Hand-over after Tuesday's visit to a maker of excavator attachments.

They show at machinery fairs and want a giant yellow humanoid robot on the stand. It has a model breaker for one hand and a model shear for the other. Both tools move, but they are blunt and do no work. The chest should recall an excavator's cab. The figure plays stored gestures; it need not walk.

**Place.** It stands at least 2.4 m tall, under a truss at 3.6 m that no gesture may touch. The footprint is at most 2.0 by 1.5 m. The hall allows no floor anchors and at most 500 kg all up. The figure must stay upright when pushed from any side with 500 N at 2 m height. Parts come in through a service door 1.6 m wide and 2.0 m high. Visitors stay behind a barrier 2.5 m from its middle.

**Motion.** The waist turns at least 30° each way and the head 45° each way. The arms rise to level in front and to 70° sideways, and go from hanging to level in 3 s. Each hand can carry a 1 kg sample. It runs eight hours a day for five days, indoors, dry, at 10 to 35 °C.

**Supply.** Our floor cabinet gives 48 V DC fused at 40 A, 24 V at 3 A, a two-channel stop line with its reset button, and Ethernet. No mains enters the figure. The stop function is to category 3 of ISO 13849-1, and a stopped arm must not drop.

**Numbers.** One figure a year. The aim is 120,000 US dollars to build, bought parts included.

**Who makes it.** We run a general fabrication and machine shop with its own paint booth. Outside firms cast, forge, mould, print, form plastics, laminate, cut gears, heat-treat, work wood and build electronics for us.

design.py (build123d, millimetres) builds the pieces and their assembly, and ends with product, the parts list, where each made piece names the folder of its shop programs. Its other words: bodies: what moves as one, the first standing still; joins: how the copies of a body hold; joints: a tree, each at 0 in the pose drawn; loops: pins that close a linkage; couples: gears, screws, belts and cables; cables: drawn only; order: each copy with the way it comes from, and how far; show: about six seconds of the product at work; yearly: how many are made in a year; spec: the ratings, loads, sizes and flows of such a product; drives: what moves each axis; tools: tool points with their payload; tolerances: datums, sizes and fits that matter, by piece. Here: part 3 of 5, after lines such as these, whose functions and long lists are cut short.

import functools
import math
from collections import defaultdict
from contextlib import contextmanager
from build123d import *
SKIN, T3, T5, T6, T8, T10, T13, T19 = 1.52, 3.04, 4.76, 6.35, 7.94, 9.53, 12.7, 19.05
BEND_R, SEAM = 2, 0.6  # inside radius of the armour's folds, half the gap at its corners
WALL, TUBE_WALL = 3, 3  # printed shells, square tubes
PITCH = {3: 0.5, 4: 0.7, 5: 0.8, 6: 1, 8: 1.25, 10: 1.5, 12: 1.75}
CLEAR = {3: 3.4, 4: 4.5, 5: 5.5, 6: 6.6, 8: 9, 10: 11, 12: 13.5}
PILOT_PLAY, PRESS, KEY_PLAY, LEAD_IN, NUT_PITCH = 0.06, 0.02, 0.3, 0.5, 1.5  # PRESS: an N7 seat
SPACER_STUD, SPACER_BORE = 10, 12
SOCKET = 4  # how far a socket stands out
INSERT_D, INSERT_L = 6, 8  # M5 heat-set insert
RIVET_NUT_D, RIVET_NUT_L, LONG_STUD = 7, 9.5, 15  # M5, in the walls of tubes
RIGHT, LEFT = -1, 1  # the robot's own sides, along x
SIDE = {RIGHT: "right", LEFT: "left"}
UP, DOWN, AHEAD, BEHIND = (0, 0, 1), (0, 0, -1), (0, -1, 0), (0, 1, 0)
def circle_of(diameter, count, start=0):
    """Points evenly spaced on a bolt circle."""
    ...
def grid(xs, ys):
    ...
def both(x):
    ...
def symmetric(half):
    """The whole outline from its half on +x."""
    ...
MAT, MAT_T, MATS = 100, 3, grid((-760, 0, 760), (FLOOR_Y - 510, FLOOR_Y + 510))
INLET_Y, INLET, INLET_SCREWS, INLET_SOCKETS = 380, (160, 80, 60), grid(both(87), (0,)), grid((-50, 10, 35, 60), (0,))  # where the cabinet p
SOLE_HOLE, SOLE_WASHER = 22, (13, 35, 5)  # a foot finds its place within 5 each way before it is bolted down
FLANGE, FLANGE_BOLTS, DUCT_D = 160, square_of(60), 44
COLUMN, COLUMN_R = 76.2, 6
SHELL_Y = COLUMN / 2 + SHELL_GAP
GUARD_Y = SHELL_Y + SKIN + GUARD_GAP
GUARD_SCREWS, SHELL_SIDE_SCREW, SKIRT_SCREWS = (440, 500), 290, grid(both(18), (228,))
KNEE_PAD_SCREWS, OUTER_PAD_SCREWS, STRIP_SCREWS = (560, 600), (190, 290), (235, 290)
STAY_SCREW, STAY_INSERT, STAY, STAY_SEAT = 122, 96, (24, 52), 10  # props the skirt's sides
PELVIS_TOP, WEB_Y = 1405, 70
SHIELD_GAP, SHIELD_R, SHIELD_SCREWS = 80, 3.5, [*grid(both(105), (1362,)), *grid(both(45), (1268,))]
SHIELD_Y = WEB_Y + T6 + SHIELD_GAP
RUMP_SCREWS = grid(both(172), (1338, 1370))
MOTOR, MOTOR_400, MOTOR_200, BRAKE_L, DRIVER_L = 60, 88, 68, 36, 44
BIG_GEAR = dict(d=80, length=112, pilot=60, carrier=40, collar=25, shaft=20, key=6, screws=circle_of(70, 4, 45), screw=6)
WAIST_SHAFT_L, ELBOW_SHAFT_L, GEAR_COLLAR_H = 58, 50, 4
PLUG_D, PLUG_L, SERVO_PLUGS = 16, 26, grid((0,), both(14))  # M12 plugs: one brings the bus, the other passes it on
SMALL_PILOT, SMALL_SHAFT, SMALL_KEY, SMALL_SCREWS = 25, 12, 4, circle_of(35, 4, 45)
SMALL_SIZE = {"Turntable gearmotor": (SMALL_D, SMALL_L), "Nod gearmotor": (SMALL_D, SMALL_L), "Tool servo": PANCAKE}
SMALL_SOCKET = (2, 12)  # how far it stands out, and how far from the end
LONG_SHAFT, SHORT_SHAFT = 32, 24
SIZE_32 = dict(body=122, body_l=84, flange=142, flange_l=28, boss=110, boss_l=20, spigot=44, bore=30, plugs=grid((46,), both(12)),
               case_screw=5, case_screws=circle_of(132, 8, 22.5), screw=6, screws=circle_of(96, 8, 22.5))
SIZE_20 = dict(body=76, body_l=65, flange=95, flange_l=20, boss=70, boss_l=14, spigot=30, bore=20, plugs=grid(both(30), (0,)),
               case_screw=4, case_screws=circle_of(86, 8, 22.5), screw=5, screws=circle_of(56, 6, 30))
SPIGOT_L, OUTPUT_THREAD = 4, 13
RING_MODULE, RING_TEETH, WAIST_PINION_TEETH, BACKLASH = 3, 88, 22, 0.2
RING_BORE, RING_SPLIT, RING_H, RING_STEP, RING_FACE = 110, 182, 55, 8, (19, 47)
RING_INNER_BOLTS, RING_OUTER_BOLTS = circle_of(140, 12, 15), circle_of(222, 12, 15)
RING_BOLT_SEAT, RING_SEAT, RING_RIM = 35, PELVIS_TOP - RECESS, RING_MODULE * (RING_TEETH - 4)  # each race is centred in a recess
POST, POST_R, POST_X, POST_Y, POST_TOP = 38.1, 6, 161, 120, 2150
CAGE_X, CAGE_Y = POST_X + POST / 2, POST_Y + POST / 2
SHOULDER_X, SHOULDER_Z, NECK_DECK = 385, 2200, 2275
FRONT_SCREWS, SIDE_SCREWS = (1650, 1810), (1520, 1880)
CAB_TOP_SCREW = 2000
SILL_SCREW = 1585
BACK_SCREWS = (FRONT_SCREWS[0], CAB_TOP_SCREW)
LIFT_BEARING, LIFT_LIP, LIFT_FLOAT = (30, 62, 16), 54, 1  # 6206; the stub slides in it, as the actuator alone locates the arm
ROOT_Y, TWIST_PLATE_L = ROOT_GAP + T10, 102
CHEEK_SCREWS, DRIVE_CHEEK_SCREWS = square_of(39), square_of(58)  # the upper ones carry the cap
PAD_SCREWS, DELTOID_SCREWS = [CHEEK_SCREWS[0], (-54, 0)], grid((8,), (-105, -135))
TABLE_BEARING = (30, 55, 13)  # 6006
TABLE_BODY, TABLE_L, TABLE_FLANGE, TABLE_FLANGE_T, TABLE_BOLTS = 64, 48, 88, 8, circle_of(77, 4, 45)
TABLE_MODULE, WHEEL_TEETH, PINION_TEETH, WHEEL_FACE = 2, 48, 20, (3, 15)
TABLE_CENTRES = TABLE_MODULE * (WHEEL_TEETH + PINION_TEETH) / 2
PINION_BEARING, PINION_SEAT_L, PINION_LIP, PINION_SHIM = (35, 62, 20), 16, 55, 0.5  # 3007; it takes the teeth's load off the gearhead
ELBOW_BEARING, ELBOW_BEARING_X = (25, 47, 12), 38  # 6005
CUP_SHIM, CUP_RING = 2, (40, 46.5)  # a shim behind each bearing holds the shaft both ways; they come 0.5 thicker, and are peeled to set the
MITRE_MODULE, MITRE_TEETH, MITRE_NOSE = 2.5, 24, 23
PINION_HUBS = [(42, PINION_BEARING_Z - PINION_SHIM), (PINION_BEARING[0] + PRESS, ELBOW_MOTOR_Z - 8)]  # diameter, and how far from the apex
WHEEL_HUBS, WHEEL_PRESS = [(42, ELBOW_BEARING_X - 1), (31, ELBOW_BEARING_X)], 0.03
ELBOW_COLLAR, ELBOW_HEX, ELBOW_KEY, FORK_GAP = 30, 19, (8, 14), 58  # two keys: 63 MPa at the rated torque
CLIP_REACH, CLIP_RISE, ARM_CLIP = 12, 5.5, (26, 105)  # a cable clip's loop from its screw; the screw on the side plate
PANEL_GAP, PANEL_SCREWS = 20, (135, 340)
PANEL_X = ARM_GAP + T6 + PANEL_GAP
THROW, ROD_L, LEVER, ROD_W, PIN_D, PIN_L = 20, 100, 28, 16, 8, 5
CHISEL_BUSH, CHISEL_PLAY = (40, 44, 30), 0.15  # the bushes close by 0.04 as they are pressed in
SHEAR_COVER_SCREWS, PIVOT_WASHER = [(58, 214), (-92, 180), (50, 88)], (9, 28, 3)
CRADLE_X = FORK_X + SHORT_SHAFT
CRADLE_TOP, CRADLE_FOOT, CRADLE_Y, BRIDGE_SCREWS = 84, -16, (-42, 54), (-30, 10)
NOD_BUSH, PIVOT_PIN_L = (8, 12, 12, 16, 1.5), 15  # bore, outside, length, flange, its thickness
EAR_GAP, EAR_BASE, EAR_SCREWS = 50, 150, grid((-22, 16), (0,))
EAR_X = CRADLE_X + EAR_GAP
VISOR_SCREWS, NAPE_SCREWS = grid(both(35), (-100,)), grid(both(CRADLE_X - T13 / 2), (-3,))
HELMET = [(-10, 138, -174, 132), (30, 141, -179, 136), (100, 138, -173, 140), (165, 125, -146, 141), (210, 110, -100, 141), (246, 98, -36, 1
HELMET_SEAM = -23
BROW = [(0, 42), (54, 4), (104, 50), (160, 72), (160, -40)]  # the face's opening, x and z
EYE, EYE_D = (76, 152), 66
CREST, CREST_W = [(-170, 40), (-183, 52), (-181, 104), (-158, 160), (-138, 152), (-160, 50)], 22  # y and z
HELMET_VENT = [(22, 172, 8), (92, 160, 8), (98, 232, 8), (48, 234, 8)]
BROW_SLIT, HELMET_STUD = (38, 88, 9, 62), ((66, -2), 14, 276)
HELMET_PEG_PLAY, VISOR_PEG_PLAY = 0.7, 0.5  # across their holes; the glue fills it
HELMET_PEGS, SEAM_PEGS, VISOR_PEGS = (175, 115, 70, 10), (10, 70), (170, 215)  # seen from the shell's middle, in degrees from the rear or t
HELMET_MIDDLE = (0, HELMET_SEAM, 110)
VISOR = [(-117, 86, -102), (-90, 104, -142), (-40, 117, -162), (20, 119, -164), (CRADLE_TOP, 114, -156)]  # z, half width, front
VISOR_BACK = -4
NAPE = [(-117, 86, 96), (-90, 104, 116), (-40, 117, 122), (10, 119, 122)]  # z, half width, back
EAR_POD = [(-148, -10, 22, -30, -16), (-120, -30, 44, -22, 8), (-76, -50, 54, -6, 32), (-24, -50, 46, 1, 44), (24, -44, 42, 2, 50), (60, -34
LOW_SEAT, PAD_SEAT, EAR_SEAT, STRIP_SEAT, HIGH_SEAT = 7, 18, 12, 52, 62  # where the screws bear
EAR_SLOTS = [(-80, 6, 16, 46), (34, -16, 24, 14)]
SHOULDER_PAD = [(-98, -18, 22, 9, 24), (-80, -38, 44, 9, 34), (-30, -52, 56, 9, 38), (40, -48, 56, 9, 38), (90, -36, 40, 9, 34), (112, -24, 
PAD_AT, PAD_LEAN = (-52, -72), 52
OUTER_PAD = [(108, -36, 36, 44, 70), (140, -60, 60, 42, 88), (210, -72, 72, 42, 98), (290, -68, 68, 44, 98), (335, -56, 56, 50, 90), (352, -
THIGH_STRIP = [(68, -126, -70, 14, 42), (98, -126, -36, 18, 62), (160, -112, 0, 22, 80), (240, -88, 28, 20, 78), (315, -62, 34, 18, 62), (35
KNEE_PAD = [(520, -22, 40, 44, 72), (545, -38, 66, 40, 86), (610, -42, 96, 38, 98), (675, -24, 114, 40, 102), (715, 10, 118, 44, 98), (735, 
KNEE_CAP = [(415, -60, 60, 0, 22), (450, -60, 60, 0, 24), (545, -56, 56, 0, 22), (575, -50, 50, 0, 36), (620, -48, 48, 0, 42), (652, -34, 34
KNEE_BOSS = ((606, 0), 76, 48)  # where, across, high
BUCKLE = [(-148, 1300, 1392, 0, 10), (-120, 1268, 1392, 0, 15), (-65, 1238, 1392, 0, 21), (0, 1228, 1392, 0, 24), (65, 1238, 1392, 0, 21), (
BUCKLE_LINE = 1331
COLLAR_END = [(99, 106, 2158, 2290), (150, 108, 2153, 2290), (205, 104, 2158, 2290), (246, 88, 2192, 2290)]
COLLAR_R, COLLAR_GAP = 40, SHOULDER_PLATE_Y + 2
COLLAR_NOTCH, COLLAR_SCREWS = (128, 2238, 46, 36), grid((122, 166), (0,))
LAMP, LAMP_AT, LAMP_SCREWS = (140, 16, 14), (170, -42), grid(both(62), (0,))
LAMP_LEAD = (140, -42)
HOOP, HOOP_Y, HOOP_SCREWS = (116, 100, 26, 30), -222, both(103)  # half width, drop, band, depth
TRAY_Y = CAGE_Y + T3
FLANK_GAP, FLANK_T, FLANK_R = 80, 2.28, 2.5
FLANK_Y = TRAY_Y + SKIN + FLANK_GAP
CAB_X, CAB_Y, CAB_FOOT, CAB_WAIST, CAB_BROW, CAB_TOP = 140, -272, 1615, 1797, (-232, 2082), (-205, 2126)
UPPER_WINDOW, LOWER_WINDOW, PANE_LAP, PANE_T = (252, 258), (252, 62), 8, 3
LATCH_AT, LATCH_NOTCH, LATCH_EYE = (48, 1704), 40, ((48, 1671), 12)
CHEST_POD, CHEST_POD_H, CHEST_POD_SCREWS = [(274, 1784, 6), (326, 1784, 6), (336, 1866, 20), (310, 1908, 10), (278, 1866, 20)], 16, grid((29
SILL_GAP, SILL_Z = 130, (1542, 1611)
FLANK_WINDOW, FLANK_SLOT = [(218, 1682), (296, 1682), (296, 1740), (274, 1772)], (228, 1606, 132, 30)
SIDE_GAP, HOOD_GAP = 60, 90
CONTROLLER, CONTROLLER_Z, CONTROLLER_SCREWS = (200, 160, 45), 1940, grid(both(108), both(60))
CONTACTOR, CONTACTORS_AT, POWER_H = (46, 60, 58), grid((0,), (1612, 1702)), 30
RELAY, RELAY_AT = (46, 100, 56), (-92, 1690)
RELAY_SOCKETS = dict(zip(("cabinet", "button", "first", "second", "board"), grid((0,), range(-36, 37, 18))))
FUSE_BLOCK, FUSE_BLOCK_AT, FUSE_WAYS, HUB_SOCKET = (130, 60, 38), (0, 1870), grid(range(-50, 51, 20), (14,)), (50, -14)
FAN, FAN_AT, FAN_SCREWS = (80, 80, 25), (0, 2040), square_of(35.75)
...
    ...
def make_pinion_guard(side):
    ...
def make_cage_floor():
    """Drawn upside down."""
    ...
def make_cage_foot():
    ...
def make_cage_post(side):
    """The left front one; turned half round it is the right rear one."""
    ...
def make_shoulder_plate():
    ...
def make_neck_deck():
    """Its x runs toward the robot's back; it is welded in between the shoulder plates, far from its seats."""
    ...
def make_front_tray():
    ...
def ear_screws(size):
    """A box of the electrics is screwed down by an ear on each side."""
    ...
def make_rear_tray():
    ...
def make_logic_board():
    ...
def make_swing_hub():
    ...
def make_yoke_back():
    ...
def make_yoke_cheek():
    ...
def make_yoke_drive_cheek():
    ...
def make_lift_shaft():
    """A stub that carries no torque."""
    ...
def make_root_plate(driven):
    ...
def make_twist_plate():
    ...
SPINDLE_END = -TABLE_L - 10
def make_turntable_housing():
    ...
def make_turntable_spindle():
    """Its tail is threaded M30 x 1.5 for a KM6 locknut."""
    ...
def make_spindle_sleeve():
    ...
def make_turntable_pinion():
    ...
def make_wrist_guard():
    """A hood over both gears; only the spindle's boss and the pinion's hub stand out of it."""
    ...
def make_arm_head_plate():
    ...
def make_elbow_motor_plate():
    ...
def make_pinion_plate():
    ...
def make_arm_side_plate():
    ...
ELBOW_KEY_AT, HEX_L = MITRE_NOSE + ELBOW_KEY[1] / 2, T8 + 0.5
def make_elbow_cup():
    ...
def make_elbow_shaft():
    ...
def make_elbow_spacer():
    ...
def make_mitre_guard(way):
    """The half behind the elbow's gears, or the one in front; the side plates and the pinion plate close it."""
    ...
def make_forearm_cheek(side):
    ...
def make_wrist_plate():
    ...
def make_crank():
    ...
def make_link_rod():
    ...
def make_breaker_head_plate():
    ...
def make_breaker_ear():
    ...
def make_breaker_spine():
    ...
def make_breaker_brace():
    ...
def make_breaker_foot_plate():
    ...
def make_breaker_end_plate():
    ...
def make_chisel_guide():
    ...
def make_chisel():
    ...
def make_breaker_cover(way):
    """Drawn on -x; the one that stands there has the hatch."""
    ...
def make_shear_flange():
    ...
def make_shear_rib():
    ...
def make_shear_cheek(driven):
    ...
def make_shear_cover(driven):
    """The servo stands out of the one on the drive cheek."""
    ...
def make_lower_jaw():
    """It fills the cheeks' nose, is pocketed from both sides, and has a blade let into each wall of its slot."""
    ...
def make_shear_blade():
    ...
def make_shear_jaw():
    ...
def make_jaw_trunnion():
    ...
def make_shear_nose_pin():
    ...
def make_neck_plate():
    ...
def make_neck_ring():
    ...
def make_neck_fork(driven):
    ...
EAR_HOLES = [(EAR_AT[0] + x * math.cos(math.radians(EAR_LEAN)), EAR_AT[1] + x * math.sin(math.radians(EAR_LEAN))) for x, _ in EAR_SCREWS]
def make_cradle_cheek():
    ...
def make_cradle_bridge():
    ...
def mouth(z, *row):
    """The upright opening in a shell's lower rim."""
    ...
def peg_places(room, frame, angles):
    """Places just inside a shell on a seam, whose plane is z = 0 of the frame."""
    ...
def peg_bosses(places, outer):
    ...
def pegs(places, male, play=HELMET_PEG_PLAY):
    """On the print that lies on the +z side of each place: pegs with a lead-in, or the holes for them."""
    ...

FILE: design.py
def make_visor(side):
    """One of two halves, as the printer's room holds no more."""
    rows = [(z, half, y, 2 * VISOR_BACK - y) for z, half, y in VISOR]
    room = [(rows[0][0] + WALL, *rows[0][1:]), *rows[1:-1], (CRADLE_TOP - WALL, *rows[-1][1:])]
    outer, inner = ovals(rows), ovals(room, WALL + 0.5)
    places = peg_places(inner, flank(0, 1), VISOR_PEGS)
    with BuildPart() as part:
        add(outer.cut(inner, mouth(*rows[0])))
        peg_bosses(places, ovals(rows, 1))
        split(bisect_by=Plane(front(VISOR_BACK)))
        split(bisect_by=Plane.YZ)
        pegs(places, side == LEFT, VISOR_PEG_PLAY)
        block((2 * CRADLE_X + 10, 110, 20), top(CRADLE_TOP - 10), Mode.SUBTRACT)
        rod(top(CRADLE_TOP), VISOR_SCREWS[1:], 14, 14)
        drill(top(CRADLE_TOP), VISOR_SCREWS[1:], INSERT_D, 12)
    return handed(part.part, side)


def make_nape_guard():
    rows = [(z, half, 2 * VISOR_BACK - y, y) for z, half, y in NAPE]
    room = [(rows[0][0] + WALL, *rows[0][1:]), *rows[1:-1], (rows[-1][0] + 1, *rows[-1][1:])]
    reach = rows[-1][3] - CRADLE_Y[1]
    with BuildPart() as part:
        rod(back(rows[-1][3]), NAPE_SCREWS, 18, reach)
        add(ovals(room, 1), mode=Mode.INTERSECT)
        add(ovals(rows).cut(ovals(room, WALL + 0.5), mouth(*rows[0])))
        split(bisect_by=Plane(back(VISOR_BACK + 2 * SEAM)))
        drill(back(rows[-1][3]), NAPE_SCREWS, CLEAR[5], reach)
        drill(back(rows[-1][3]), NAPE_SCREWS, 11, reach - LOW_SEAT)
    return part.part


def surface_place(solid, x, z):
    """Where the point (x, z) of the front view lies on a solid, looking out."""
    point, normal = min(solid.find_intersection_points(Axis((x, -500, z), (0, 1, 0))), key=lambda hit: hit[0].Y)
    return face(point, normal)


@functools.cache
def helmet():
    """The left half, whole, with the places of its pegs on the middle seam and on the cross seam."""
    room = [(HELMET[0][0] - 1, *HELMET[0][1:]), *HELMET[1:-2], *((z - WALL, *row) for z, *row in HELMET[-2:])]
    outer, inner = ovals(HELMET), ovals(room, WALL + 0.5)
    eye, (stud_at, stud_d, stud_top) = surface_place(outer, *EYE), HELMET_STUD
    middle, cross = (peg_places(inner, Pos(HELMET_MIDDLE) * seam, angles) for seam, angles in ((flank(0, 1), HELMET_PEGS), (front(0), SEAM_PEGS)))
    with BuildPart() as part:
        add(outer)
        with Locations(eye):  # a ring round a low dome
            Torus(EYE_D / 2 - 7, 9)
            with Locations((0, 0, -EYE_D / 2 + 8)):
                Sphere(EYE_D / 2)
        with BuildSketch(Plane.YZ):
            outline(CREST)
        extrude(amount=CREST_W / 2, both=True)
        rod(top(stud_top), [stud_at], stud_d, 50)
        add(inner, mode=Mode.SUBTRACT)
        peg_bosses(middle + cross, ovals([*HELMET[:-2], *((z - 1, *row) for z, *row in HELMET[-2:])], 1))
        rod(flank(EAR_BASE), EAR_HOLES, 20, EAR_BASE - EAR_X)
        drill(flank(EAR_BASE), EAR_HOLES, CLEAR[5], EAR_BASE - EAR_X)
        pierce(flank(HELMET[2][1]), HELMET_VENT, 75)
        split(bisect_by=Plane.YZ)
    return part.part, middle, cross


def make_helmet_brow(side):
    whole, middle, cross = helmet()
    with BuildPart() as part:
        add(whole)
        split(bisect_by=Plane(front(HELMET_SEAM)))
        pierce(front(0), symmetric(BROW), 200)
        pierce(front(HELMET[1][2]), rectangle(*BROW_SLIT), 40)
        pegs([at for at in middle if at.position.Y < HELMET_SEAM], side == LEFT)
        pegs(cross, True)
    return handed(part.part, side)


def make_helmet_nape(side):
    whole, middle, cross = helmet()
    with BuildPart() as part:
        add(whole)
        split(bisect_by=Plane(back(HELMET_SEAM)))
        pegs([at for at in middle if at.position.Y > HELMET_SEAM], side == LEFT)
        pegs([at * under(0) for at in cross], False)
    return handed(part.part, side)


def make_ear_pod(side):
    with BuildPart() as part:
        pillow(EAR_POD, EAR_SCREWS, EAR_SEAT)
        for slot in EAR_SLOTS:
            pierce(top(60), rectangle(*slot, 5), 56)
    return handed(part.part, side, Plane.XZ)


# ================================================================ armour
SKIRT_SIDE = face((skirt_x(STAY_INSERT), 0, STAY_INSERT), (1, 0, skirt_x(0) - skirt_x(1)), (0, 1, 0))


def make_skirt_stay():
    low, high = ((STAY_SCREW + STAY_INSERT + rise) / 2 for rise in both(STAY[1]))
    with BuildPart() as part:
        with BuildSketch(Plane.XZ):
            outline([(COLUMN / 2, low), (skirt_x(low), low), (skirt_x(high), high), (COLUMN / 2, high)])
        extrude(amount=STAY[0] / 2, both=True)
        drill(flank(COLUMN / 2 + STAY_SEAT), [(0, STAY_SCREW)], CLEAR[5], STAY_SEAT)
        drill(flank(SKIRT_HEM[0]), [(0, STAY_SCREW)], 11, SKIRT_HEM[0] - COLUMN / 2 - STAY_SEAT)
        drill(SKIRT_SIDE, [(0, 0)], INSERT_D, 12)
    return part.part


def make_skirt():
    with BuildPart() as part:
        fold(SKIRT, (0, -1, 0))
        drill(front(TUBE_FACE - SKIN), SKIRT_SCREWS, CLEAR[5], SKIN)
        for turn in OUT.values():
            drill(turn * SKIRT_SIDE * top(SKIN + 1), [(0, 0)], CLEAR[5], SKIN + 2)
    return part.part


def make_shin_shell():
    with BuildPart() as part:
        fold(SHIN_SHELL, (0, -1, 0))
        drill(front(-SHELL_Y - SKIN), grid((0,), GUARD_SCREWS), CLEAR[5], SKIN)
        for x in both(SHELL_Y + SKIN):
            drill(flank(x), [(0, SHELL_SIDE_SCREW)], CLEAR[6], SKIN)
    return part.part


def make_knee_guard():
    with BuildPart() as part:
        fold(KNEE_GUARD, (0, -1, 0))
        drill(front(-GUARD_Y - SKIN), grid((0,), GUARD_SCREWS), CLEAR[5], SKIN)
    return part.part


def make_knee_cap():
    with BuildPart() as part:
        pillow(KNEE_CAP, grid(GUARD_SCREWS, (0,)), LOW_SEAT, fullness=5, knob=KNEE_BOSS)
    return part.part


def make_knee_pad(side):
    with BuildPart() as part:
        pillow(KNEE_PAD, grid(KNEE_PAD_SCREWS, (0,)), HIGH_SEAT)
    return handed(part.part, side, Plane.XZ)


def make_thigh_pad():
    with BuildPart() as part:
        pillow(OUTER_PAD, grid(OUTER_PAD_SCREWS, (0,)), HIGH_SEAT)
    return part.part


def make_thigh_strip(side):
    with BuildPart() as part:
        pillow(THIGH_STRIP, grid(STRIP_SCREWS, (0,)), STRIP_SEAT, fullness=4)
    return handed(part.part, side, Plane.XZ)

def make_pelvis_shield():
    with BuildPart() as part:
        fold(SHIELD, (0, -1, 0), T3, SHIELD_R)
        drill(front(-SHIELD_Y - T3), SHIELD_SCREWS, CLEAR[5], T3)
    return part.part


def make_pelvis_buckle():
    with BuildPart() as part:
        pillow(BUCKLE, SHIELD_SCREWS, LOW_SEAT, fullness=4)
        for x in both(66):
            pierce(top(20), rectangle(x, BUCKLE_LINE, 120, 4, 1.5), 14)
    return part.part


def make_pelvis_rear_cover():
    with BuildPart() as part:
        fold(RUMP, (0, 1, 0))
        drill(back(WEB_Y + T6 + SKIN), RUMP_SCREWS, CLEAR[5], SKIN)
    return part.part


def make_chest_flank(side):
    panel = front(-FLANK_Y - FLANK_T)
    with BuildPart() as part:
        fold(FLANK, (0, -1, 0), FLANK_T, FLANK_R)
        drill(panel, FLANK_SCREWS + CHEST_POD_SCREWS, CLEAR[5], FLANK_T)
        pierce(panel, [(*p, 4) for p in FLANK_WINDOW], 2 * FLANK_T)
        pierce(panel, rectangle(*FLANK_SLOT), 2 * FLANK_T)
    return handed(part.part, side)


def make_chest_pod(side):
    with BuildPart() as part:
        shell_cap(CHEST_POD, CHEST_POD_H, CHEST_POD_SCREWS)
        drill(top(12), CHEST_POD_SCREWS, INSERT_D, 12)
    return handed(part.part, side)


CAB_SLOPE = Vector(0, CAB_BROW[0] - CAB_Y, CAB_BROW[1] - CAB_WAIST)
UPPER_PANE = face(Vector(0, CAB_Y, CAB_WAIST) + CAB_SLOPE / 2, Vector(1, 0, 0).cross(CAB_SLOPE), (1, 0, 0)) * top(SKIN)
LOWER_PANE = front(CAB_Y - SKIN) * Pos(0, CAB_WAIST - 14 - LOWER_WINDOW[1] / 2)


def make_cab():
    with BuildPart() as part:
        fold(CAB, (0, -1, 0))
        pierce(UPPER_PANE, rectangle(0, 0, *UPPER_WINDOW, 10), 2 * SKIN)
        pierce(LOWER_PANE, rectangle(0, 0, *LOWER_WINDOW, 8), 2 * SKIN)
        with BuildSketch(Plane(front(CAB_Y - SKIN))):
            with Locations((LATCH_AT[0], LATCH_AT[1] + LATCH_NOTCH / 2)):
                SlotCenterToCenter(LATCH_NOTCH, LATCH_NOTCH, rotation=90)
        extrude(amount=-SKIN, mode=Mode.SUBTRACT)
        drill(front(CAB_Y - SKIN), [LATCH_EYE[0]], LATCH_EYE[1], SKIN)
        drill(front(-TRAY_Y - SKIN), grid(both(POST_X), (*FRONT_SCREWS, CAB_TOP_SCREW)), CLEAR[5], SKIN)
    return part.part


def make_pane(window):
    with BuildPart() as part:
        block((window[0] + 2 * PANE_LAP, window[1] + 2 * PANE_LAP, PANE_T), radius=10)
    return part.part


def make_cab_sill():
    with BuildPart() as part:
        fold(SILL, (0, -1, 0), FLANK_T, FLANK_R)
        drill(front(-TRAY_Y - FLANK_T), grid(both(POST_X), (SILL_SCREW,)), CLEAR[5], FLANK_T)
        drill(top(SILL_Z[0]), grid(HOOP_SCREWS, (HOOP_Y,)), CLEAR[5], FLANK_T)
    return part.part


def make_belly_hoop():
    half, drop, band, depth = HOOP
    with BuildPart() as part:
        with BuildSketch(Plane.XZ):
            Ellipse(half, drop)
            Ellipse(half - band, drop - band, mode=Mode.SUBTRACT)
            split(bisect_by=Plane.XZ)
        extrude(amount=depth / 2, both=True)
        fillet(part.edges().filter_by(GeomType.ELLIPSE), 5)
        drill(top(0), grid(HOOP_SCREWS, (0,)), INSERT_D, 12)
    return part.part


def make_collar_middle():
    lid = top(COLLAR_TOP + SKIN)
    with BuildPart() as part:
        fold(COLLAR, (0, 0, 1))
        drill(lid, COLLAR_MIDDLE_SCREWS, CLEAR[5], SKIN)
        drill(lid, [(0, 0)], TABLE_MODULE * (WHEEL_TEETH + 6), SKIN)
        drill(lid, [(0, TABLE_CENTRES)], TABLE_MODULE * (PINION_TEETH + 6), SKIN)
    return part.part


def make_collar_end(side):
    """Drawn on the left; the left one carries the lamp."""
    section = lambda x, half, z0, z1, wall: (Pos(x, 0, (z0 + z1) / 2) * Plane.YZ.location * RectangleRounded(2 * (half - wall), z1 - z0 - 2 * wall, COLLAR_R - wall, mode=Mode.PRIVATE)).wire()
    room = [(COLLAR_END[0][0] - 1, *COLLAR_END[0][1:]), *COLLAR_END[1:-1], (COLLAR_END[-1][0] - WALL, *COLLAR_END[-1][1:])]
    outer, inner = (Solid.make_loft([section(*row, wall) for row in rows]) for rows, wall in ((COLLAR_END, 0), (room, WALL)))
    crown = COLLAR_END[0][3]
    with BuildPart() as part:
        add(outer.cut(inner))
        block((2 * (CAGE_X + T10 + SIZE_32["flange_l"] + 7), 2 * COLLAR_GAP, 100), top(SHOULDER_Z - 100), Mode.SUBTRACT)
        pierce(flank(COLLAR_END[-1][0]), rectangle(0, SHOULDER_Z - 50, SIZE_32["boss"] + 8, SIZE_32["boss"] + 108, 56), 45)
        pierce(front(-COLLAR_END[0][1]), rectangle(*COLLAR_NOTCH), 20)
        rod(top(crown - 1), COLLAR_SCREWS, 18, crown - 1 - NECK_DECK)
        drill(top(crown), COLLAR_SCREWS, CLEAR[5], crown - NECK_DECK)
        drill(top(crown + 1), COLLAR_SCREWS, 11, crown + 1 - NECK_DECK - LOW_SEAT)
        if side == LEFT:
            rod(top(crown - 1) * Pos(*LAMP_AT), LAMP_SCREWS, 13, 12)
            drill(top(crown) * Pos(*LAMP_AT), LAMP_SCREWS, INSERT_D, 11)
            drill(top(crown + 1), [LAMP_LEAD], 12, 6)
    return handed(part.part, side)


def make_back_hood():
    panel = back(HOOD_Y + SKIN)
    with BuildPart() as part:
        fold(HOOD, (0, 1, 0))
        drill(panel, grid(both(POST_X), BACK_SCREWS), CLEAR[5], SKIN)
        drill(panel, [STOP_AT], STOP_HOLE, SKIN)
        for x, z in HOOD_VENTS:
            pierce(panel, rectangle(x, z, *HOOD_VENT, 3), 2 * SKIN)
    return part.part


def make_side_cover():
    with BuildPart() as part:
        fold(SIDE_COVER, (1, 0, 0))
        drill(flank(SIDE_X + SKIN), grid(both(POST_Y), SIDE_SCREWS), CLEAR[5], SIDE_GAP + SKIN)
    return part.part


def make_shoulder_cap(side):
    """Its rear wall is cut out round the lift's actuator."""
    with BuildPart() as part:
        fold(CAP, (1, 0, 1))
        drill(front(-CAP_Y - SKIN), CHEEK_SCREWS[2:], CLEAR[6], SKIN)
        drill(back(CAP_Y + SKIN), DRIVE_CHEEK_SCREWS[2:], CLEAR[6], SKIN)
        pierce(back(CAP_Y), rectangle(0, -50, SIZE_32["body"] + 8, SIZE_32["body"] + 108, 62), 2 * SKIN)
    return handed(part.part, side)


PAD_FRAME = Pos(*PAD_AT) * Rot(0, 0, -PAD_LEAN)


def make_shoulder_pad(side):
    with BuildPart() as part:
        pillow(SHOULDER_PAD, [tuple(p.position)[:2] for p in spots(PAD_FRAME.inverse(), PAD_SCREWS)], PAD_SEAT, 6, fullness=5)
    return handed(part.part, side, Plane.XZ)


def make_deltoid():
    with BuildPart() as part:
        fold(DELTOID, (1, 0, 0))
        drill(front(-ROOT_Y - SKIN), DELTOID_SCREWS, CLEAR[5], 2 * (ROOT_Y + SKIN))
        with BuildSketch(Plane.XZ):
            outline(rectangle(*DELTOID_SLOT, 4))
        extrude(amount=ROOT_Y + SKIN, both=True, mode=Mode.SUBTRACT)
    return part.part


def make_arm_panel(facets, side):
    """Drawn on the arm's +x face."""
    with BuildPart() as part:
        fold(facets, (1, 0, 0))
        drill(flank(PANEL_X + SKIN), grid((0,), PANEL_SCREWS), CLEAR[5], SKIN)
    return handed(part.part, side)


PANEL_BOSS = [(CLEAR[5], 0), (46, 0), (46, 8, 4), (22, 8), (22, 3), (CLEAR[5], 3)]


def make_panel_boss():
    with BuildPart() as part:
        turned(PANEL_BOSS)
    return part.part


# ================================================================ bought parts
def socket(z, across, depth):
    with BuildSketch(Plane.XY.offset(z)) as hexagon:
        RegularPolygon(across / 2, 6, major_radius=False)
    extrude(hexagon.sketch, -depth, mode=Mode.SUBTRACT)


def hexagon(across, z0, z1):
    with BuildSketch(Plane.XY.offset(z0)) as section:
        RegularPolygon(across / 2, 6, major_radius=False)
    extrude(section.sketch, z1 - z0)


def shank(size, length):
    return [(0, -length), (size, -length, min(0.12 * size, 0.6)), (size, 0)]


def make_cap_screw(size, length):
    head, key = {3: (5.5, 2.5), 4: (7, 3), 5: (8.5, 4), 6: (10, 5), 8: (13, 6), 10: (16, 8), 12: (18, 10)}[size]
    with BuildPart() as part:
        turned([*shank(size, length), (head, 0), (head, size, size / 10), (0, size)])
        socket(size, key, 0.55 * size)
    return part.part


def make_button_screw(size, length):
    head, height, key = {4: (7.6, 2.2, 2.5), 5: (9.5, 2.75, 3), 6: (10.5, 3.3, 4)}[size]
    with BuildPart() as part:
        turned([*shank(size, length), (head, 0), (head, 0.15 * height), (0.85 * head, 0.55 * height), (1.25 * key, height), (0, height)])
        socket(height, key, 0.6 * height)
    return part.part


def make_countersunk_screw(size, length):
    with BuildPart() as part:
        turned([*shank(size, length)[:2], (size, -0.62 * size), (2.24 * size, 0), (0, 0)])
        socket(0, 3, 2)
    return part.part


def make_hex_bolt(size, length, across, height):
    with BuildPart() as part:
        turned([*shank(size, length), (0, 0)])
        hexagon(across, 0, height)
    return part.part


def make_set_screw(size, length):
    with BuildPart() as part:
        turned([*shank(size, length), (0, 0)])
        socket(0, size / 2, 2)
    return part.part


def make_shoulder_screw(length):
    """Stood on its shoulder."""
    with BuildPart() as part:
        turned([*shank(6, 9), (PIN_D - 0.04, 0), (PIN_D - 0.04, length), (13, length), (13, length + 5.5, LEAD_IN), (0, length + 5.5)])
        socket(length + 5.5, 4, 3)
    return part.part


def make_hex_spacer(size, length, stud):
    with BuildPart() as part:
        turned([*shank(size, stud), (0, 0)])
        hexagon({3: 5.5, 5: 8, 6: 10}[size], 0, length)
        drill(top(length), [(0, 0)], size, min(SPACER_BORE, length - 2))
    return part.part


def make_ring(bore, outside, length):
    """A washer, a plain bush or an insert."""
    with BuildPart() as part:
        turned(ring(bore, outside, 0, length))
    return part.part


def make_dowel(size, length):
    with BuildPart() as part:
        turned([(0, 0), (size, 0, LEAD_IN), (size, length, LEAD_IN), (0, length)])
    return part.part


def make_rivet_nut():
    """As set, without the bulge behind the wall"""
    with BuildPart() as part:
        turned(ring(5, RIVET_NUT_D, -RIVET_NUT_L, 0))
    return part.part


def make_insert():
    with BuildPart() as part:
        turned(ring(5, INSERT_D, -INSERT_L, 0))
    return part.part


def make_lock_nut(size):
    across, body, height = {4: (7, 3.2, 5), 5: (8, 4.7, 6.2), 8: (13, 6, 9)}[size]
    with BuildPart() as part:
        hexagon(across, 0, body)
        turned(ring(size, across - 0.5, 0, height))
        drill(top(height), [(0, 0)], size, height)
    return part.part


def make_flanged_bush():
    bore, outside, length, flange, rim = NOD_BUSH
    with BuildPart() as part:
        turned([(bore, -rim), (flange, -rim), (flange, 0), (outside, 0), (outside, length - rim, 0.3), (bore, length - rim)])
    return part.part


def make_shaft_nut(bore, outside, land, width):
    """KM series, its seat on z = 0."""
    with BuildPart() as part:
        turned([(bore, 0), (land, 0), (outside, 2), (outside, width), (bore, width)])
        for angle in range(0, 360, 90):
            block((5, 5, width), Rot(0, 0, angle) * Pos(outside / 2, 0), Mode.SUBTRACT)
    return part.part


def make_ball_bearing(bore, outside, width, outer):
    middle, play = bore + 0.32 * (outside - bore), 0.1 * outer
    with BuildPart() as part:
        turned(ring(middle + 0.6, outside, 0, width, LEAD_IN) if outer else [(bore, 0, LEAD_IN), (middle, 0), (middle, width), (bore, width, LEAD_IN)])
        turned(ring(middle - 1, middle + 5 + 6 * play, width / 4 - play, 3 * width / 4 + play), Mode.SUBTRACT if outer else Mode.ADD)
    return part.part


def make_key(shaft, key, length, z):
    """Square-ended, on the +x side of its shaft."""
    floor = shaft / 2 - key_depth(key)
    with BuildPart() as part:
        block((length, key, key_top(shaft, key) - floor), face((floor, 0, z), (1, 0, 0), UP))
    return part.part


def make_cable_clip():
    """Its screw is on the origin, and its loop runs along y."""
    with BuildPart() as part:
        block((CLIP_REACH + 6, 12, 2), Pos(CLIP_REACH / 2 - 3, 0))
        rod(back(6), [(-CLIP_REACH, CLIP_RISE)], 2 * CLIP_RISE, 12)
        drill(back(6), [(-CLIP_REACH, CLIP_RISE)], BUS_D, 12)
        drill(top(2), [(0, 0)], CLEAR[5], 2)
    return part.part


def make_slewing_ring(outer):
    raceway = lambda play: ring(RING_SPLIT - 2, RING_SPLIT + 12 + play, RING_H / 2 - 6 - play / 6, RING_H / 2 + 6 + play / 6)
    with BuildPart() as part:
        if outer:
            teeth(RING_MODULE, RING_TEETH, *RING_FACE)
            turned(ring(0, RING_RIM - 2 * PILOT_PLAY, RING_STEP, RING_H, LEAD_IN))
            drill(top(RING_H), [(0, 0)], RING_SPLIT + 0.6, RING_H)
            turned(raceway(0.3), Mode.SUBTRACT)
            drill(top(RING_H), RING_OUTER_BOLTS, 10, 25)
        else:
            turned(ring(RING_BORE, RING_SPLIT - 2 * PILOT_PLAY, 0, RING_H - RING_STEP, LEAD_IN))
            turned(raceway(0))
            drill(top(RING_H), RING_INNER_BOLTS, CLEAR[10], RING_H)
            drill(top(RING_H), RING_INNER_BOLTS, 18, RING_H - RING_BOLT_SEAT)
    return part.part


def servo_length(motor_length):
    return BIG_GEAR["length"] + motor_length + BRAKE_L + DRIVER_L


def make_geared_servo(motor_length):
    """Gearhead, motor, spring brake, encoder with driver, and two plugs. The mounting face is z = 0, and the shaft points up."""
    gear, rear = BIG_GEAR, under(-BIG_GEAR["length"])
    with BuildPart() as part:
        turned(ring(0, gear["pilot"] - PILOT_PLAY, -3, 3, LEAD_IN))
        rod(top(0), [(0, 0)], gear["d"], gear["length"] - 24)
        block((MOTOR + 2, MOTOR + 2, 24), top(-gear["length"]), radius=6)
        block((MOTOR, MOTOR, motor_length), rear, radius=8)
        block((MOTOR - 2, MOTOR - 2, BRAKE_L), rear * top(motor_length), radius=14)
        block((MOTOR - 4, MOTOR - 4, DRIVER_L), rear * top(motor_length + BRAKE_L), radius=6)
        rod(under(-servo_length(motor_length) - PLUG_L), SERVO_PLUGS, PLUG_D, PLUG_L)
        drill(top(3), [(0, 0)], gear["collar"] + 0.2, 23)
        drill(top(-11.9), [(0, 0)], gear["carrier"] + 0.2, 8.1)
        drill(top(0), gear["screws"], gear["screw"], 15)
    return part.part


def make_servo_output(length):
    gear, key_length = BIG_GEAR, length - 18
    with BuildPart() as part:
        turned([(0, -20), (gear["carrier"], -20), (gear["carrier"], -12), (gear["collar"], -12), (gear["collar"], GEAR_COLLAR_H), (gear["shaft"], GEAR_COLLAR_H), (gear["shaft"], length, LEAD_IN), (0, length)])
        key_seat(gear["shaft"], gear["key"], key_length, length - 2 - key_length / 2, Mode.ADD)
    return part.part


def output_face(size):
    return size["flange_l"] + size["boss_l"]


def make_actuator_case(size):
    """The back of its flange is z = 0; the body with its two plugs lies below."""
    tube, rear, nose = size["bore"] + 3.4, -size["body_l"], size["flange_l"]
    with BuildPart() as part:
        turned([(tube, rear), (size["body"] - PILOT_PLAY, rear, 1), (size["body"] - PILOT_PLAY, 0), (size["flange"] - PILOT_PLAY, 0, LEAD_IN), (size["flange"] - PILOT_PLAY, nose, LEAD_IN),
                (size["boss"] + 0.2, nose), (size["boss"] + 0.2, nose / 2), (tube, nose / 2)])
        rod(top(rear + 2), size["plugs"], PLUG_D - 0.5, PLUG_L + 2)
        drill(top(nose), size["case_screws"], CLEAR[size["case_screw"]], nose)
    return part.part


def make_actuator_output(size):
    """The flange on the crossed roller bearing, with the tube that shields the cables."""
    tube, rear, root, end = size["bore"] + 3, -size["body_l"], size["flange_l"] / 2 + 0.1, output_face(size)
    with BuildPart() as part:
        turned([(size["bore"], rear, LEAD_IN), (tube, rear), (tube, root), (size["boss"], root), (size["boss"], end, LEAD_IN), (size["spigot"] - PILOT_PLAY, end),
                (size["spigot"] - PILOT_PLAY, end + SPIGOT_L, LEAD_IN), (size["bore"], end + SPIGOT_L, 1)])
        drill(top(end), size["screws"], size["screw"], OUTPUT_THREAD)
    return part.part


def make_small_motor(across, length):
    """Gearhead, flat motor and encoder with driver, and two sockets that pass the bus on; the shaft points up."""
    with BuildPart() as part:
        turned([(0, -length), (across - 2, -length, 2), (across - 2, -0.45 * length), (across, -0.45 * length), (across, 0, LEAD_IN),
                (SMALL_PILOT - PILOT_PLAY, 0), (SMALL_PILOT - PILOT_PLAY, 2, LEAD_IN), (0, 2)])
        rod(back(across / 2 + SMALL_SOCKET[0]), [(0, SMALL_SOCKET[1] - length)], PLUG_D, across + 2 * SMALL_SOCKET[0])
        drill(top(2), [(0, 0)], SMALL_SHAFT + 0.2, 12)
        drill(top(0), SMALL_SCREWS, 4, 10)
    return part.part


def make_small_output(length):
    with BuildPart() as part:
        turned([(0, -10), (SMALL_SHAFT, -10), (SMALL_SHAFT, length, LEAD_IN), (0, length)])
        key_seat(SMALL_SHAFT, SMALL_KEY, length - 12, length / 2 + 5, Mode.ADD)
    return part.part


def make_mitre_gear(bore, key, hubs, keyways):
    """Straight teeth on a 45 degree cone whose apex is the origin; each flank is two flats"""
    pitch, cone = MITRE_MODULE * MITRE_TEETH / 2, MITRE_MODULE * MITRE_TEETH / math.sqrt(2)
    tooth = [(-1.25, 1.0), (0, 0.72), (1, 0.28)]  # height and half thickness, in modules
    section = [Vector(math.tan(math.pi / 4 + height * MITRE_MODULE / cone), 0, 1).rotate(Axis.Z, 360 * k / MITRE_TEETH + side * math.degrees(half * MITRE_MODULE / pitch))
               for k in range(MITRE_TEETH) for side in both(1) for height, half in tooth[::-side]]
    with BuildPart() as part:
        add(Solid.make_loft([Wire.make_polygon([p * z for p in section]) for z in (18, 36)], ruled=True))
        turned([(0, MITRE_NOSE), (40, MITRE_NOSE), (48, 19), (2 * pitch + 6, pitch - 3), (2 * pitch - 8, pitch + 4), (0, pitch + 4)], Mode.INTERSECT)
        for hub, end in hubs:
            turned([(0, pitch), (hub, pitch), (hub, end, LEAD_IN), (0, end)])
        keyed_bore(bore, key, MITRE_NOSE, hubs[-1][1], keyways)
    return part.part


def make_box(size, screws, screw, on_lid, on_ends=()):
    """A unit of the electrics: a case with ears for its screws, and keyed sockets on its lid and its ends."""
    with BuildPart() as part:
        block(size, radius=2)
        for x, y in screws:
            block((18, 18, 2), Pos(x, y))
        drill(top(2), screws, CLEAR[screw], 2)
        for place in (*spots(top(size[2]), on_lid), *(end_socket(size, *at) for at in on_ends)):
            block((16, 14, SOCKET), place, radius=1)
    return part.part


def end_socket(size, way, height):
    return face((0, way * size[1] / 2, height), (0, way, 0), (1, 0, 0))


def make_fan():
    with BuildPart() as part:
        block(FAN, radius=4)
        turned(ring(30, FAN[0] - 4, 3, FAN[2]), Mode.SUBTRACT)
        drill(top(3), circle_of(54, 6), 20, 3)
        drill(top(FAN[2]), FAN_SCREWS, CLEAR[4], FAN[2])
    return part.part


def make_lamp():
    with BuildPart() as part:
        block((*LAMP[:2], 2), radius=3)
        block((LAMP[0] - 30, *LAMP[1:]), radius=5)
        drill(top(2), LAMP_SCREWS, CLEAR[5], 2)
    return part.part


def make_stop_button():
    """The panel's face is z = 0."""
    with BuildPart() as part:
        turned([(0, -45), (22, -45), (22, 0), (30, 0), (30, 12), (20, 12), (20, 18), (40, 18), (40, 28, 6), (0, 28)])
    return part.part


def make_gland(bores):
    with BuildPart() as part:
        turned([(0, -3), (DUCT_D + 8, -3, 1), (DUCT_D + 8, 0), (DUCT_D, 0), (DUCT_D, T10, 1), (0, T10)])
        for x, diameter in bores:
            drill(top(T10), [(x, 0)], diameter, T10 + 3)
    return part.part


def make_slot_grommet(width, height):
    """Without its lip behind the tray"""
    with BuildPart() as part:
        block((width + 4, height + 4, 1.5), radius=12)
        block((width, height, T3), top(-T3), radius=10)
        pierce(top(0), rectangle(0, 0, width - 3, height - 3, 8.5), 2 * T3)
    return part.part


def make_mat():
    with BuildPart() as part:
        block((MAT, MAT, MAT_T), radius=8)
    return part.part


# ================================================================ the list of pieces
PIECES, SHAPES = {}, {}
STEEL, SHAFT_STEEL, PLATE, SHEET, NYLON = "mild steel S235", "steel C45", "aluminium 6061-T6", "aluminium 5052-H32", "PA12"
YELLOW, BLACK, SILVER, GREY, WHITE, CREAM = "#f0d93a paint", "#1c1c1e paint", "#b4b7b4 paint", "#8d9094 paint", "#eceff2 paint", "#cfc59a paint"
ANODISED, BLACKENED = "black anodised aluminium", "blackened steel"


def made(name, material, finish, make, *sizes, **more):
    PIECES[name] = {"folder": name.lower().replace(" ", "_"), "material": material, "finish": finish, **more}
    SHAPES[name] = functools.partial(make, *sizes)


def bought(name, sold_as, make, *sizes, **more):
    PIECES[name] = {"bought": sold_as, **more}
    SHAPES[name] = functools.partial(make, *sizes)
    return name


def thread(size, start, end, points=((0, 0),), male=False, pitch=None):
    return [{"male": male, "d": size, "pitch": pitch or PITCH[size], "from": [x, y, start], "to": [x, y, end]} for x, y in points]


def cap_screw(size, length):
    return bought(f"Cap screw M{size}x{length}", f"ISO4762 M{size}x{length}", make_cap_screw, size, length)


def button_screw(size, length):
    return bought(f"Button screw M{size}x{length}", f"ISO7380 M{size}x{length}", make_button_screw, size, length)


def set_screw(size, length):
    return bought(f"Set screw M{size}x{length}", f"ISO4026 M{size}x{length}", make_set_screw, size, length)


def lock_nut(size):
    return bought(f"Lock nut M{size}", f"ISO10511 M{size}", make_lock_nut, size)


def hex_spacer(size, length, stud=SPACER_STUD):
    name = f"Spacer M{size}x{length}" + f" stud {stud}" * (stud != SPACER_STUD)
    return bought(name, f"steel hexagon spacer M{size} x {length}, male-female, stud {stud} long", make_hex_spacer, size, length, stud, material="steel", finish="zinc steel",
                  threads=thread(size, 0, -stud, male=True) + thread(size, length, length - min(SPACER_BORE, length - 2)))


def slot_grommet(width, height):
    return bought(f"Slot grommet {width}x{height}", f"rubber edge grommet for a slot {width} x {height}", make_slot_grommet, width, height, material="rubber", finish="black rubber")


def two_parts(name, sold_as, words, makes, grams, finishes=("steel", "steel"), threads=((), ())):
    """A bought unit that moves: its fixed and its moving part."""
    for word, make, mass, finish, tapped in zip(words, makes, grams, finishes, threads):
        bought(f"{name} {word}", sold_as, *make, material="steel", finish=finish, grams=mass, **({"threads": tapped} if tapped else {}))


made("Floor plate", STEEL, "#3b3d3c paint", make_floor_plate)
made("Sole", STEEL, "#3b3d3c paint", make_sole)
made("Foot lug", STEEL, SILVER, make_foot_lug)
made("Toe bar", STEEL, SILVER, make_toe_bar)
made("Foot tie", STEEL, SILVER, make_foot_tie)
made("Foot brow", STEEL, SILVER, make_foot_brow)
made("Foot top", STEEL, SILVER, make_foot_top)
made("Tapped flange", STEEL, BLACK, make_leg_flange, 12)
made("Hip flange", STEEL, BLACK, make_leg_flange, CLEAR[12])
made("Knee plate", STEEL, BLACK, make_knee_plate)
made("Calf plate", STEEL, BLACK, make_calf_plate)
made("Thigh gusset", STEEL, BLACK, make_thigh_gusset)
made("Pelvis web", STEEL, BLACK, make_pelvis_web)
made("Pelvis deck", STEEL, BLACK, make_pelvis_deck)
made("Waist pinion", SHAFT_STEEL, BLACKENED, make_waist_pinion)
made("Ring guard", NYLON, "black plastic", make_ring_guard)
made("Cage floor", STEEL, BLACK, make_cage_floor)
made("Cage foot", STEEL, BLACK, make_cage_foot)
made("Shoulder plate", STEEL, BLACK, make_shoulder_plate)
made("Neck deck", STEEL, BLACK, make_neck_deck)
made("Front tray", SHEET, "#55585e paint", make_front_tray)
made("Rear tray", SHEET, "aluminium", make_rear_tray)
made("Logic board", "FR4", "green", make_logic_board)
made("Swing hub", PLATE, ANODISED, make_swing_hub)
made("Yoke back", PLATE, ANODISED, make_yoke_back)
made("Yoke cheek", PLATE, ANODISED, make_yoke_cheek)
made("Yoke drive cheek", PLATE, ANODISED, make_yoke_drive_cheek)
made("Lift shaft", SHAFT_STEEL, BLACKENED, make_lift_shaft)
made("Root plate", PLATE, ANODISED, make_root_plate, False)
made("Root drive plate", PLATE, ANODISED, make_root_plate, True)
made("Twist plate", PLATE, ANODISED, make_twist_plate)
made("Turntable housing", PLATE, ANODISED, make_turntable_housing)
made("Turntable spindle", SHAFT_STEEL, BLACKENED, make_turntable_spindle, threads=thread(30, SPINDLE_END, 1 - TABLE_L, male=True, pitch=NUT_PITCH))
made("Spindle sleeve", SHAFT_STEEL, BLACKENED, make_spindle_sleeve)
made("Turntable pinion", SHAFT_STEEL, BLACKENED, make_turntable_pinion)
made("Wrist guard", NYLON, "black plastic", make_wrist_guard)
made("Arm head plate", PLATE, ANODISED, make_arm_head_plate)
made("Pinion plate", PLATE, ANODISED, make_pinion_plate)
made("Elbow motor plate", PLATE, ANODISED, make_elbow_motor_plate)
made("Arm side plate", PLATE, ANODISED, make_arm_side_plate)
made("Elbow cup", PLATE, ANODISED, make_elbow_cup)
made("Elbow shaft", SHAFT_STEEL, BLACKENED, make_elbow_shaft)
made("Elbow spacer", SHAFT_STEEL, BLACKENED, make_elbow_spacer)
made("Rear mitre guard", NYLON, "black plastic", make_mitre_guard, 1)
made("Front mitre guard", NYLON, "black plastic", make_mitre_guard, -1)
made("Breaker bracket", STEEL, BLACKENED, make_forearm_cheek, RIGHT)
made("Shear bracket", STEEL, BLACKENED, make_forearm_cheek, LEFT)
made("Wrist plate", PLATE, ANODISED, make_wrist_plate)
made("Crank", "structural steel S355", BLACKENED, make_crank)
made("Link rod", "phosphor bronze", "bronze", make_link_rod)
made("Breaker head plate", PLATE, GREY, make_breaker_head_plate)
made("Breaker ear", PLATE, "#5c5b58 paint", make_breaker_ear)
made("Breaker spine", PLATE, ANODISED, make_breaker_spine)
made("Breaker brace", PLATE, ANODISED, make_breaker_brace)
made("Breaker foot plate", PLATE, ANODISED, make_breaker_foot_plate)
made("Breaker end plate", PLATE, WHITE, make_breaker_end_plate)
made("Chisel guide", PLATE, ANODISED, make_chisel_guide)
made("Chisel", PLATE, "#77767a anodised aluminium", make_chisel)
made("Breaker front cover", SHEET, WHITE, make_breaker_cover, -1)
made("Breaker rear cover", SHEET, WHITE, make_breaker_cover, 1)
made("Shear flange", PLATE, CREAM, make_shear_flange)
made("Shear rib", PLATE, CREAM, make_shear_rib)
made("Shear drive cheek", PLATE, CREAM, make_shear_cheek, True)
made("Shear cheek", PLATE, CREAM, make_shear_cheek, False)

made("Shear jaw", PLATE, CREAM, make_shear_jaw)
made("Lower jaw", NYLON, CREAM, make_lower_jaw)
made("Shear blade", PLATE, "aluminium", make_shear_blade)
made("Shear cover", NYLON, CREAM, make_shear_cover, False)
made("Shear drive cover", NYLON, CREAM, make_shear_cover, True)
made("Jaw trunnion", "phosphor bronze", "bronze", make_jaw_trunnion)
made("Shear nose pin", PLATE, CREAM, make_shear_nose_pin)
made("Neck plate", PLATE, ANODISED, make_neck_plate)
made("Neck ring", NYLON, YELLOW, make_neck_ring)
made("Neck drive fork", PLATE, ANODISED, make_neck_fork, True)
made("Neck fork", PLATE, ANODISED, make_neck_fork, False)
made("Cradle cheek", PLATE, ANODISED, make_cradle_cheek)
made("Cradle bridge", PLATE, ANODISED, make_cradle_bridge)
made("Nape guard", NYLON, YELLOW, make_nape_guard)
made("Ankle skirt", SHEET, YELLOW, make_skirt)
made("Skirt stay", NYLON, "black plastic", make_skirt_stay)
made("Shin shell", SHEET, YELLOW, make_shin_shell)
made("Knee guard", SHEET, YELLOW, make_knee_guard)
made("Knee cap", NYLON, YELLOW, make_knee_cap)
made("Thigh pad", NYLON, YELLOW, make_thigh_pad)
made("Pelvis shield", SHEET, YELLOW, make_pelvis_shield)
made("Pelvis buckle", NYLON, YELLOW, make_pelvis_buckle)
made("Pelvis rear cover", SHEET, YELLOW, make_pelvis_rear_cover)
made("Cab", SHEET, "#a9aaad paint", make_cab)
made("Upper pane", "acrylic", "clear", make_pane, UPPER_WINDOW)
made("Lower pane", "acrylic", "clear", make_pane, LOWER_WINDOW)
made("Cab sill", SHEET, YELLOW, make_cab_sill)
made("Belly hoop", NYLON, YELLOW, make_belly_hoop)
made("Collar middle", SHEET, YELLOW, make_collar_middle)
made("Back hood", SHEET, YELLOW, make_back_hood)
made("Side cover", SHEET, BLACK, make_side_cover)
made("Deltoid panel", SHEET, YELLOW, make_deltoid)
made("Panel boss", PLATE, YELLOW, make_panel_boss)
for hand, word in SIDE.items():
    made(f"Foot cheek {word}", STEEL, SILVER, make_foot_cheek, hand)
    made(f"Shin column {word}", STEEL, BLACK, make_shin_column, hand)
    made(f"Thigh column {word}", STEEL, BLACK, make_thigh_column, hand)
    made(f"Cage post {word}", STEEL, BLACK, make_cage_post, hand)
    made(f"Pinion guard {word}", NYLON, "black plastic", make_pinion_guard, hand)
    made(f"Helmet brow {word}", NYLON, YELLOW, make_helmet_brow, hand)
    made(f"Helmet nape {word}", NYLON, YELLOW, make_helmet_nape, hand)
    made(f"Visor {word}", NYLON, "#4b4556 gloss paint", make_visor, hand)
    made(f"Ear pod {word}", NYLON, YELLOW, make_ear_pod, hand)
    made(f"Knee pad {word}", NYLON, YELLOW, make_knee_pad, -hand)
    made(f"Thigh strip {word}", NYLON, YELLOW, make_thigh_strip, hand)
    made(f"Chest flank {word}", SHEET, YELLOW, make_chest_flank, hand)
    made(f"Chest pod {word}", NYLON, YELLOW, make_chest_pod, hand)
    made(f"Collar end {word}", NYLON, YELLOW, make_collar_end, hand)
    made(f"Shoulder cap {word}", SHEET, YELLOW, make_shoulder_cap, hand)
    made(f"Shoulder pad {word}", NYLON, YELLOW, make_shoulder_pad, hand)
    made(f"Outer arm panel {word}", SHEET, YELLOW, make_arm_panel, OUTER_PANEL, hand)
    made(f"Inner arm panel {word}", SHEET, YELLOW, make_arm_panel, INNER_PANEL, -hand)

MOTOR_PARTS, RINGS, MOTOR_LOOK = ("case", "output"), ("outer ring", "inner ring"), ("#2a2c30 paint", "steel")
SERVO = "geared servo motor 48 V {} W, {} N m at {} rpm from its {} planetary gearhead with lip seal, with spring brake, multi-turn absolute encoder and CAN driver"
for drive_name, sold_as, motor_length, shaft, masses in (("Waist servo", SERVO.format(400, 45, 75, "40:1"), MOTOR_400, WAIST_SHAFT_L, (4100, 250)),
                                                         ("Elbow servo", SERVO.format(200, 60, 25, "120:1"), MOTOR_200, ELBOW_SHAFT_L, (3950, 230))):
    two_parts(drive_name, sold_as, MOTOR_PARTS, ((make_geared_servo, motor_length), (make_servo_output, shaft)), masses, MOTOR_LOOK, (thread(BIG_GEAR["screw"], 0, -15, BIG_GEAR["screws"]), ()))
ACTUATOR = ("hollow-shaft strain wave servo actuator size {}, 48 V {} W, {}:1, {} N m rated at {} rpm and {} N m peak, sealed crossed roller bearing for {} N m of tilt, "
            "with spring brake, absolute encoder on the output and CAN driver")
for drive_name, sold_as, size, masses in (("Shoulder actuator", ACTUATOR.format(32, 750, 120, 210, 20, 450, 580), SIZE_32, (4900, 1600)),
                                          ("Twist actuator", ACTUATOR.format(20, 200, 100, 52, 30, 105, 185), SIZE_20, (1450, 450))):
    two_parts(drive_name, sold_as, MOTOR_PARTS, ((make_actuator_case, size), (make_actuator_output, size)), masses, MOTOR_LOOK,
              ((), thread(size["screw"], output_face(size), output_face(size) - OUTPUT_THREAD, size["screws"])))
GEARMOTOR = "flat brushless geared motor 48 V 50 W, 100:1 planetary, 9 N m at 40 rpm, {} keyed 12 mm shaft, with batteryless multi-turn absolute encoder and CAN driver"
PANCAKE_SERVO = "pancake servo 48 V 30 W, 36:1 planetary, 3 N m at 70 rpm, keyed 12 mm shaft, with absolute encoder on the output and CAN driver"
for drive_name, sold_as, shaft, mass in (("Turntable gearmotor", GEARMOTOR.format("long"), LONG_SHAFT, 680), ("Nod gearmotor", GEARMOTOR.format("short"), SHORT_SHAFT, 680),
                                         ("Tool servo", PANCAKE_SERVO, SHORT_SHAFT, 400)):
    two_parts(drive_name, sold_as, MOTOR_PARTS, ((make_small_motor, *SMALL_SIZE[drive_name]), (make_small_output, shaft)), (mass, 25), MOTOR_LOOK, (thread(4, 0, -10, SMALL_SCREWS), ()))
two_parts("Slewing", "sealed four-point slewing ring bearing 110 x 270 x 55, 88 outer teeth of module 3, centring rims 182 and 252", RINGS, ((make_slewing_ring, True), (make_slewing_ring, False)), (7400, 4900),
          threads=(thread(10, RING_H, RING_H - 25, RING_OUTER_BOLTS), ()))
for bearing_name, sold_as, bearing, masses in (("Lift bearing", "sealed ball bearing 6206-2RS, 30 x 62 x 16", LIFT_BEARING, (135, 65)),
                                               ("Turntable bearing", "sealed ball bearing 6006-2RS, 30 x 55 x 13", TABLE_BEARING, (78, 40)),
                                               ("Pinion bearing", "sealed double-row angular contact ball bearing 3007-2RS, 35 x 62 x 20", PINION_BEARING, (150, 75)),
                                               ("Elbow bearing", "sealed ball bearing 6005-2RS, 25 x 47 x 12", ELBOW_BEARING, (53, 27))):
    two_parts(bearing_name, sold_as, RINGS, ((make_ball_bearing, *bearing, True), (make_ball_bearing, *bearing, False)), masses)
IRON = dict(material="steel", finish="steel")
MITRE = "hardened mitre bevel gear, module 2.5, 24 teeth, "
bought("Mitre pinion", MITRE + "bore 20 with keyway, hub ground to 35 m6", make_mitre_gear, BIG_GEAR["shaft"], BIG_GEAR["key"], PINION_HUBS, (1,), **IRON)
bought("Mitre wheel", MITRE + "bore 25 P7 with two keyways", make_mitre_gear, ELBOW_BEARING[0] - WHEEL_PRESS, ELBOW_KEY[0], WHEEL_HUBS, both(1), **IRON)
bought("Elbow key", "parallel key DIN 6885 B 8 x 7 x 14", make_key, ELBOW_BEARING[0], *ELBOW_KEY, ELBOW_KEY_AT, **IRON)
bought("Pinion shim", "laminated shim ring 35 x 42, peeled to set the mesh", make_ring, PINION_BEARING[0] + 0.1, PINION_HUBS[0][0], PINION_SHIM, **IRON)
bought("Cup shim", "laminated shim ring for a 47 bore, peeled to set the mesh", make_ring, *CUP_RING, CUP_SHIM, **IRON)
bought("Spindle locknut", "self-locking bearing locknut KM6, M30 x 1.5", make_shaft_nut, 30, 45, 38, 7, **IRON, threads=thread(30, 0, 7, pitch=NUT_PITCH))
bought("Rod pin", "precision shoulder screw 8 x 5, M6", make_shoulder_screw, PIN_L, **IRON, threads=thread(6, 0, -9, male=True))
bought("Pivot pin", "precision shoulder screw 8 x 15, M6", make_shoulder_screw, PIVOT_PIN_L, **IRON, threads=thread(6, 0, -9, male=True))
bought("Nod bush", "flanged bronze bush 8 x 12 x 12", make_flanged_bush, material="bronze", finish="bronze")
bought("Chisel bush", "PTFE-lined plain bush 40 x 44 x 30", make_ring, *CHISEL_BUSH, material="bronze", finish="bronze")
bought("Spacer shim", "washer 5.3 x 15 x 1.5", make_ring, 5.3, 15, SKIN, **IRON)
bought("Shaft washer", "large washer 6.4 x 32 x 2", make_ring, 6.4, 32, 2, **IRON)
bought("Insert", "INSERT M5x8", make_insert)
bought("Rivet nut", "steel blind rivet nut M5, flush head, for a 7 hole", make_rivet_nut, material="steel", finish="zinc steel", threads=thread(5, -TUBE_WALL, -RIVET_NUT_L))
bought("Sole washer", "hardened clamping washer DIN 6340 M12, 13 x 35 x 5", make_ring, *SOLE_WASHER, **IRON)
bought("Pivot washer", "large washer ISO 7094 M8, 9 x 28 x 3", make_ring, *PIVOT_WASHER, **IRON)
bought("Foot bolt", "ISO4017 M12x25", make_hex_bolt, 12, 25, 18, 7.5)
bought("Countersunk screw M5x20", "ISO10642 M5x20", make_countersunk_screw, 5, 20)
for hand, gland in GLAND.items():
    bought(gland, "split rubber cable gland with strain relief, for a 44 hole", make_gland, LEG_CABLES[hand], material="rubber", finish="black rubber")
bought("Cable clip", "nylon P-clip for an 8 mm cable, M5", make_cable_clip, material="plastic", finish="black plastic")
bought("Rubber mat", "self-adhesive rubber pad 100 x 100 x 3", make_mat, material="rubber", finish="black rubber")
CASE = dict(material="aluminium", finish="#3a3d42 paint")
bought("Inlet box", "connector box with keyed plugs: 48 V 40 A and earth; 24 V 3 A; safety circuit; Ethernet", make_box, INLET, INLET_SCREWS, 5, INLET_SOCKETS, **CASE, grams=700)
bought("Safety relay", "two-channel safety relay 24 V 3 W, PL e, with cross-fault detection, monitored manual reset and contactor feedback", make_box, RELAY, ear_screws(RELAY), 4, RELAY_SOCKETS.values(),
       material="plastic", finish="yellow plastic", grams=260)
bought("Controller", "fanless motion controller and show player 24 V 12 W, CAN and Ethernet", make_box, CONTROLLER, CONTROLLER_SCREWS, 4, [], CONTROLLER_SOCKETS, material="aluminium", finish="#74747e paint", grams=950)
bought("Contactor", "DC contactor 48 V 80 A with mirror contact, coil 24 V 4 W with suppressor", make_box, CONTACTOR, ear_screws(CONTACTOR), 4, [(0, 0)], [(way, POWER_H) for way in both(1)],
       material="plastic", finish="grey plastic", grams=420)
bought("Fuse block", "fused distribution block 48 V 80 A, 6 ways of 15 A, with a CAN hub", make_box, FUSE_BLOCK, ear_screws(FUSE_BLOCK), 4, [*FUSE_WAYS, HUB_SOCKET], [(-1, POWER_H)],
       material="plastic", finish="black plastic", grams=240)
bought("Fan", "fan 80 x 80 x 25, 24 V 2 W", make_fan, material="plastic", finish="black plastic", grams=85)
bought("Collar lamp", "blue LED light bar 24 V 3 W", make_lamp, material="plastic", finish="#7f8cff plastic", grams=35)
bought("Stop button", "emergency stop mushroom switch 22 mm, two normally closed contacts 24 V 3 A", make_stop_button, material="plastic", finish="red plastic", grams=55,
       threads=thread(22, 0, -14, male=True, pitch=1.5))
bought("Stop button nut", "ring nut M22 x 1.5", make_ring, 22, 29, 6, material="plastic", finish="black plastic", threads=thread(22, 0, 6, pitch=1.5))
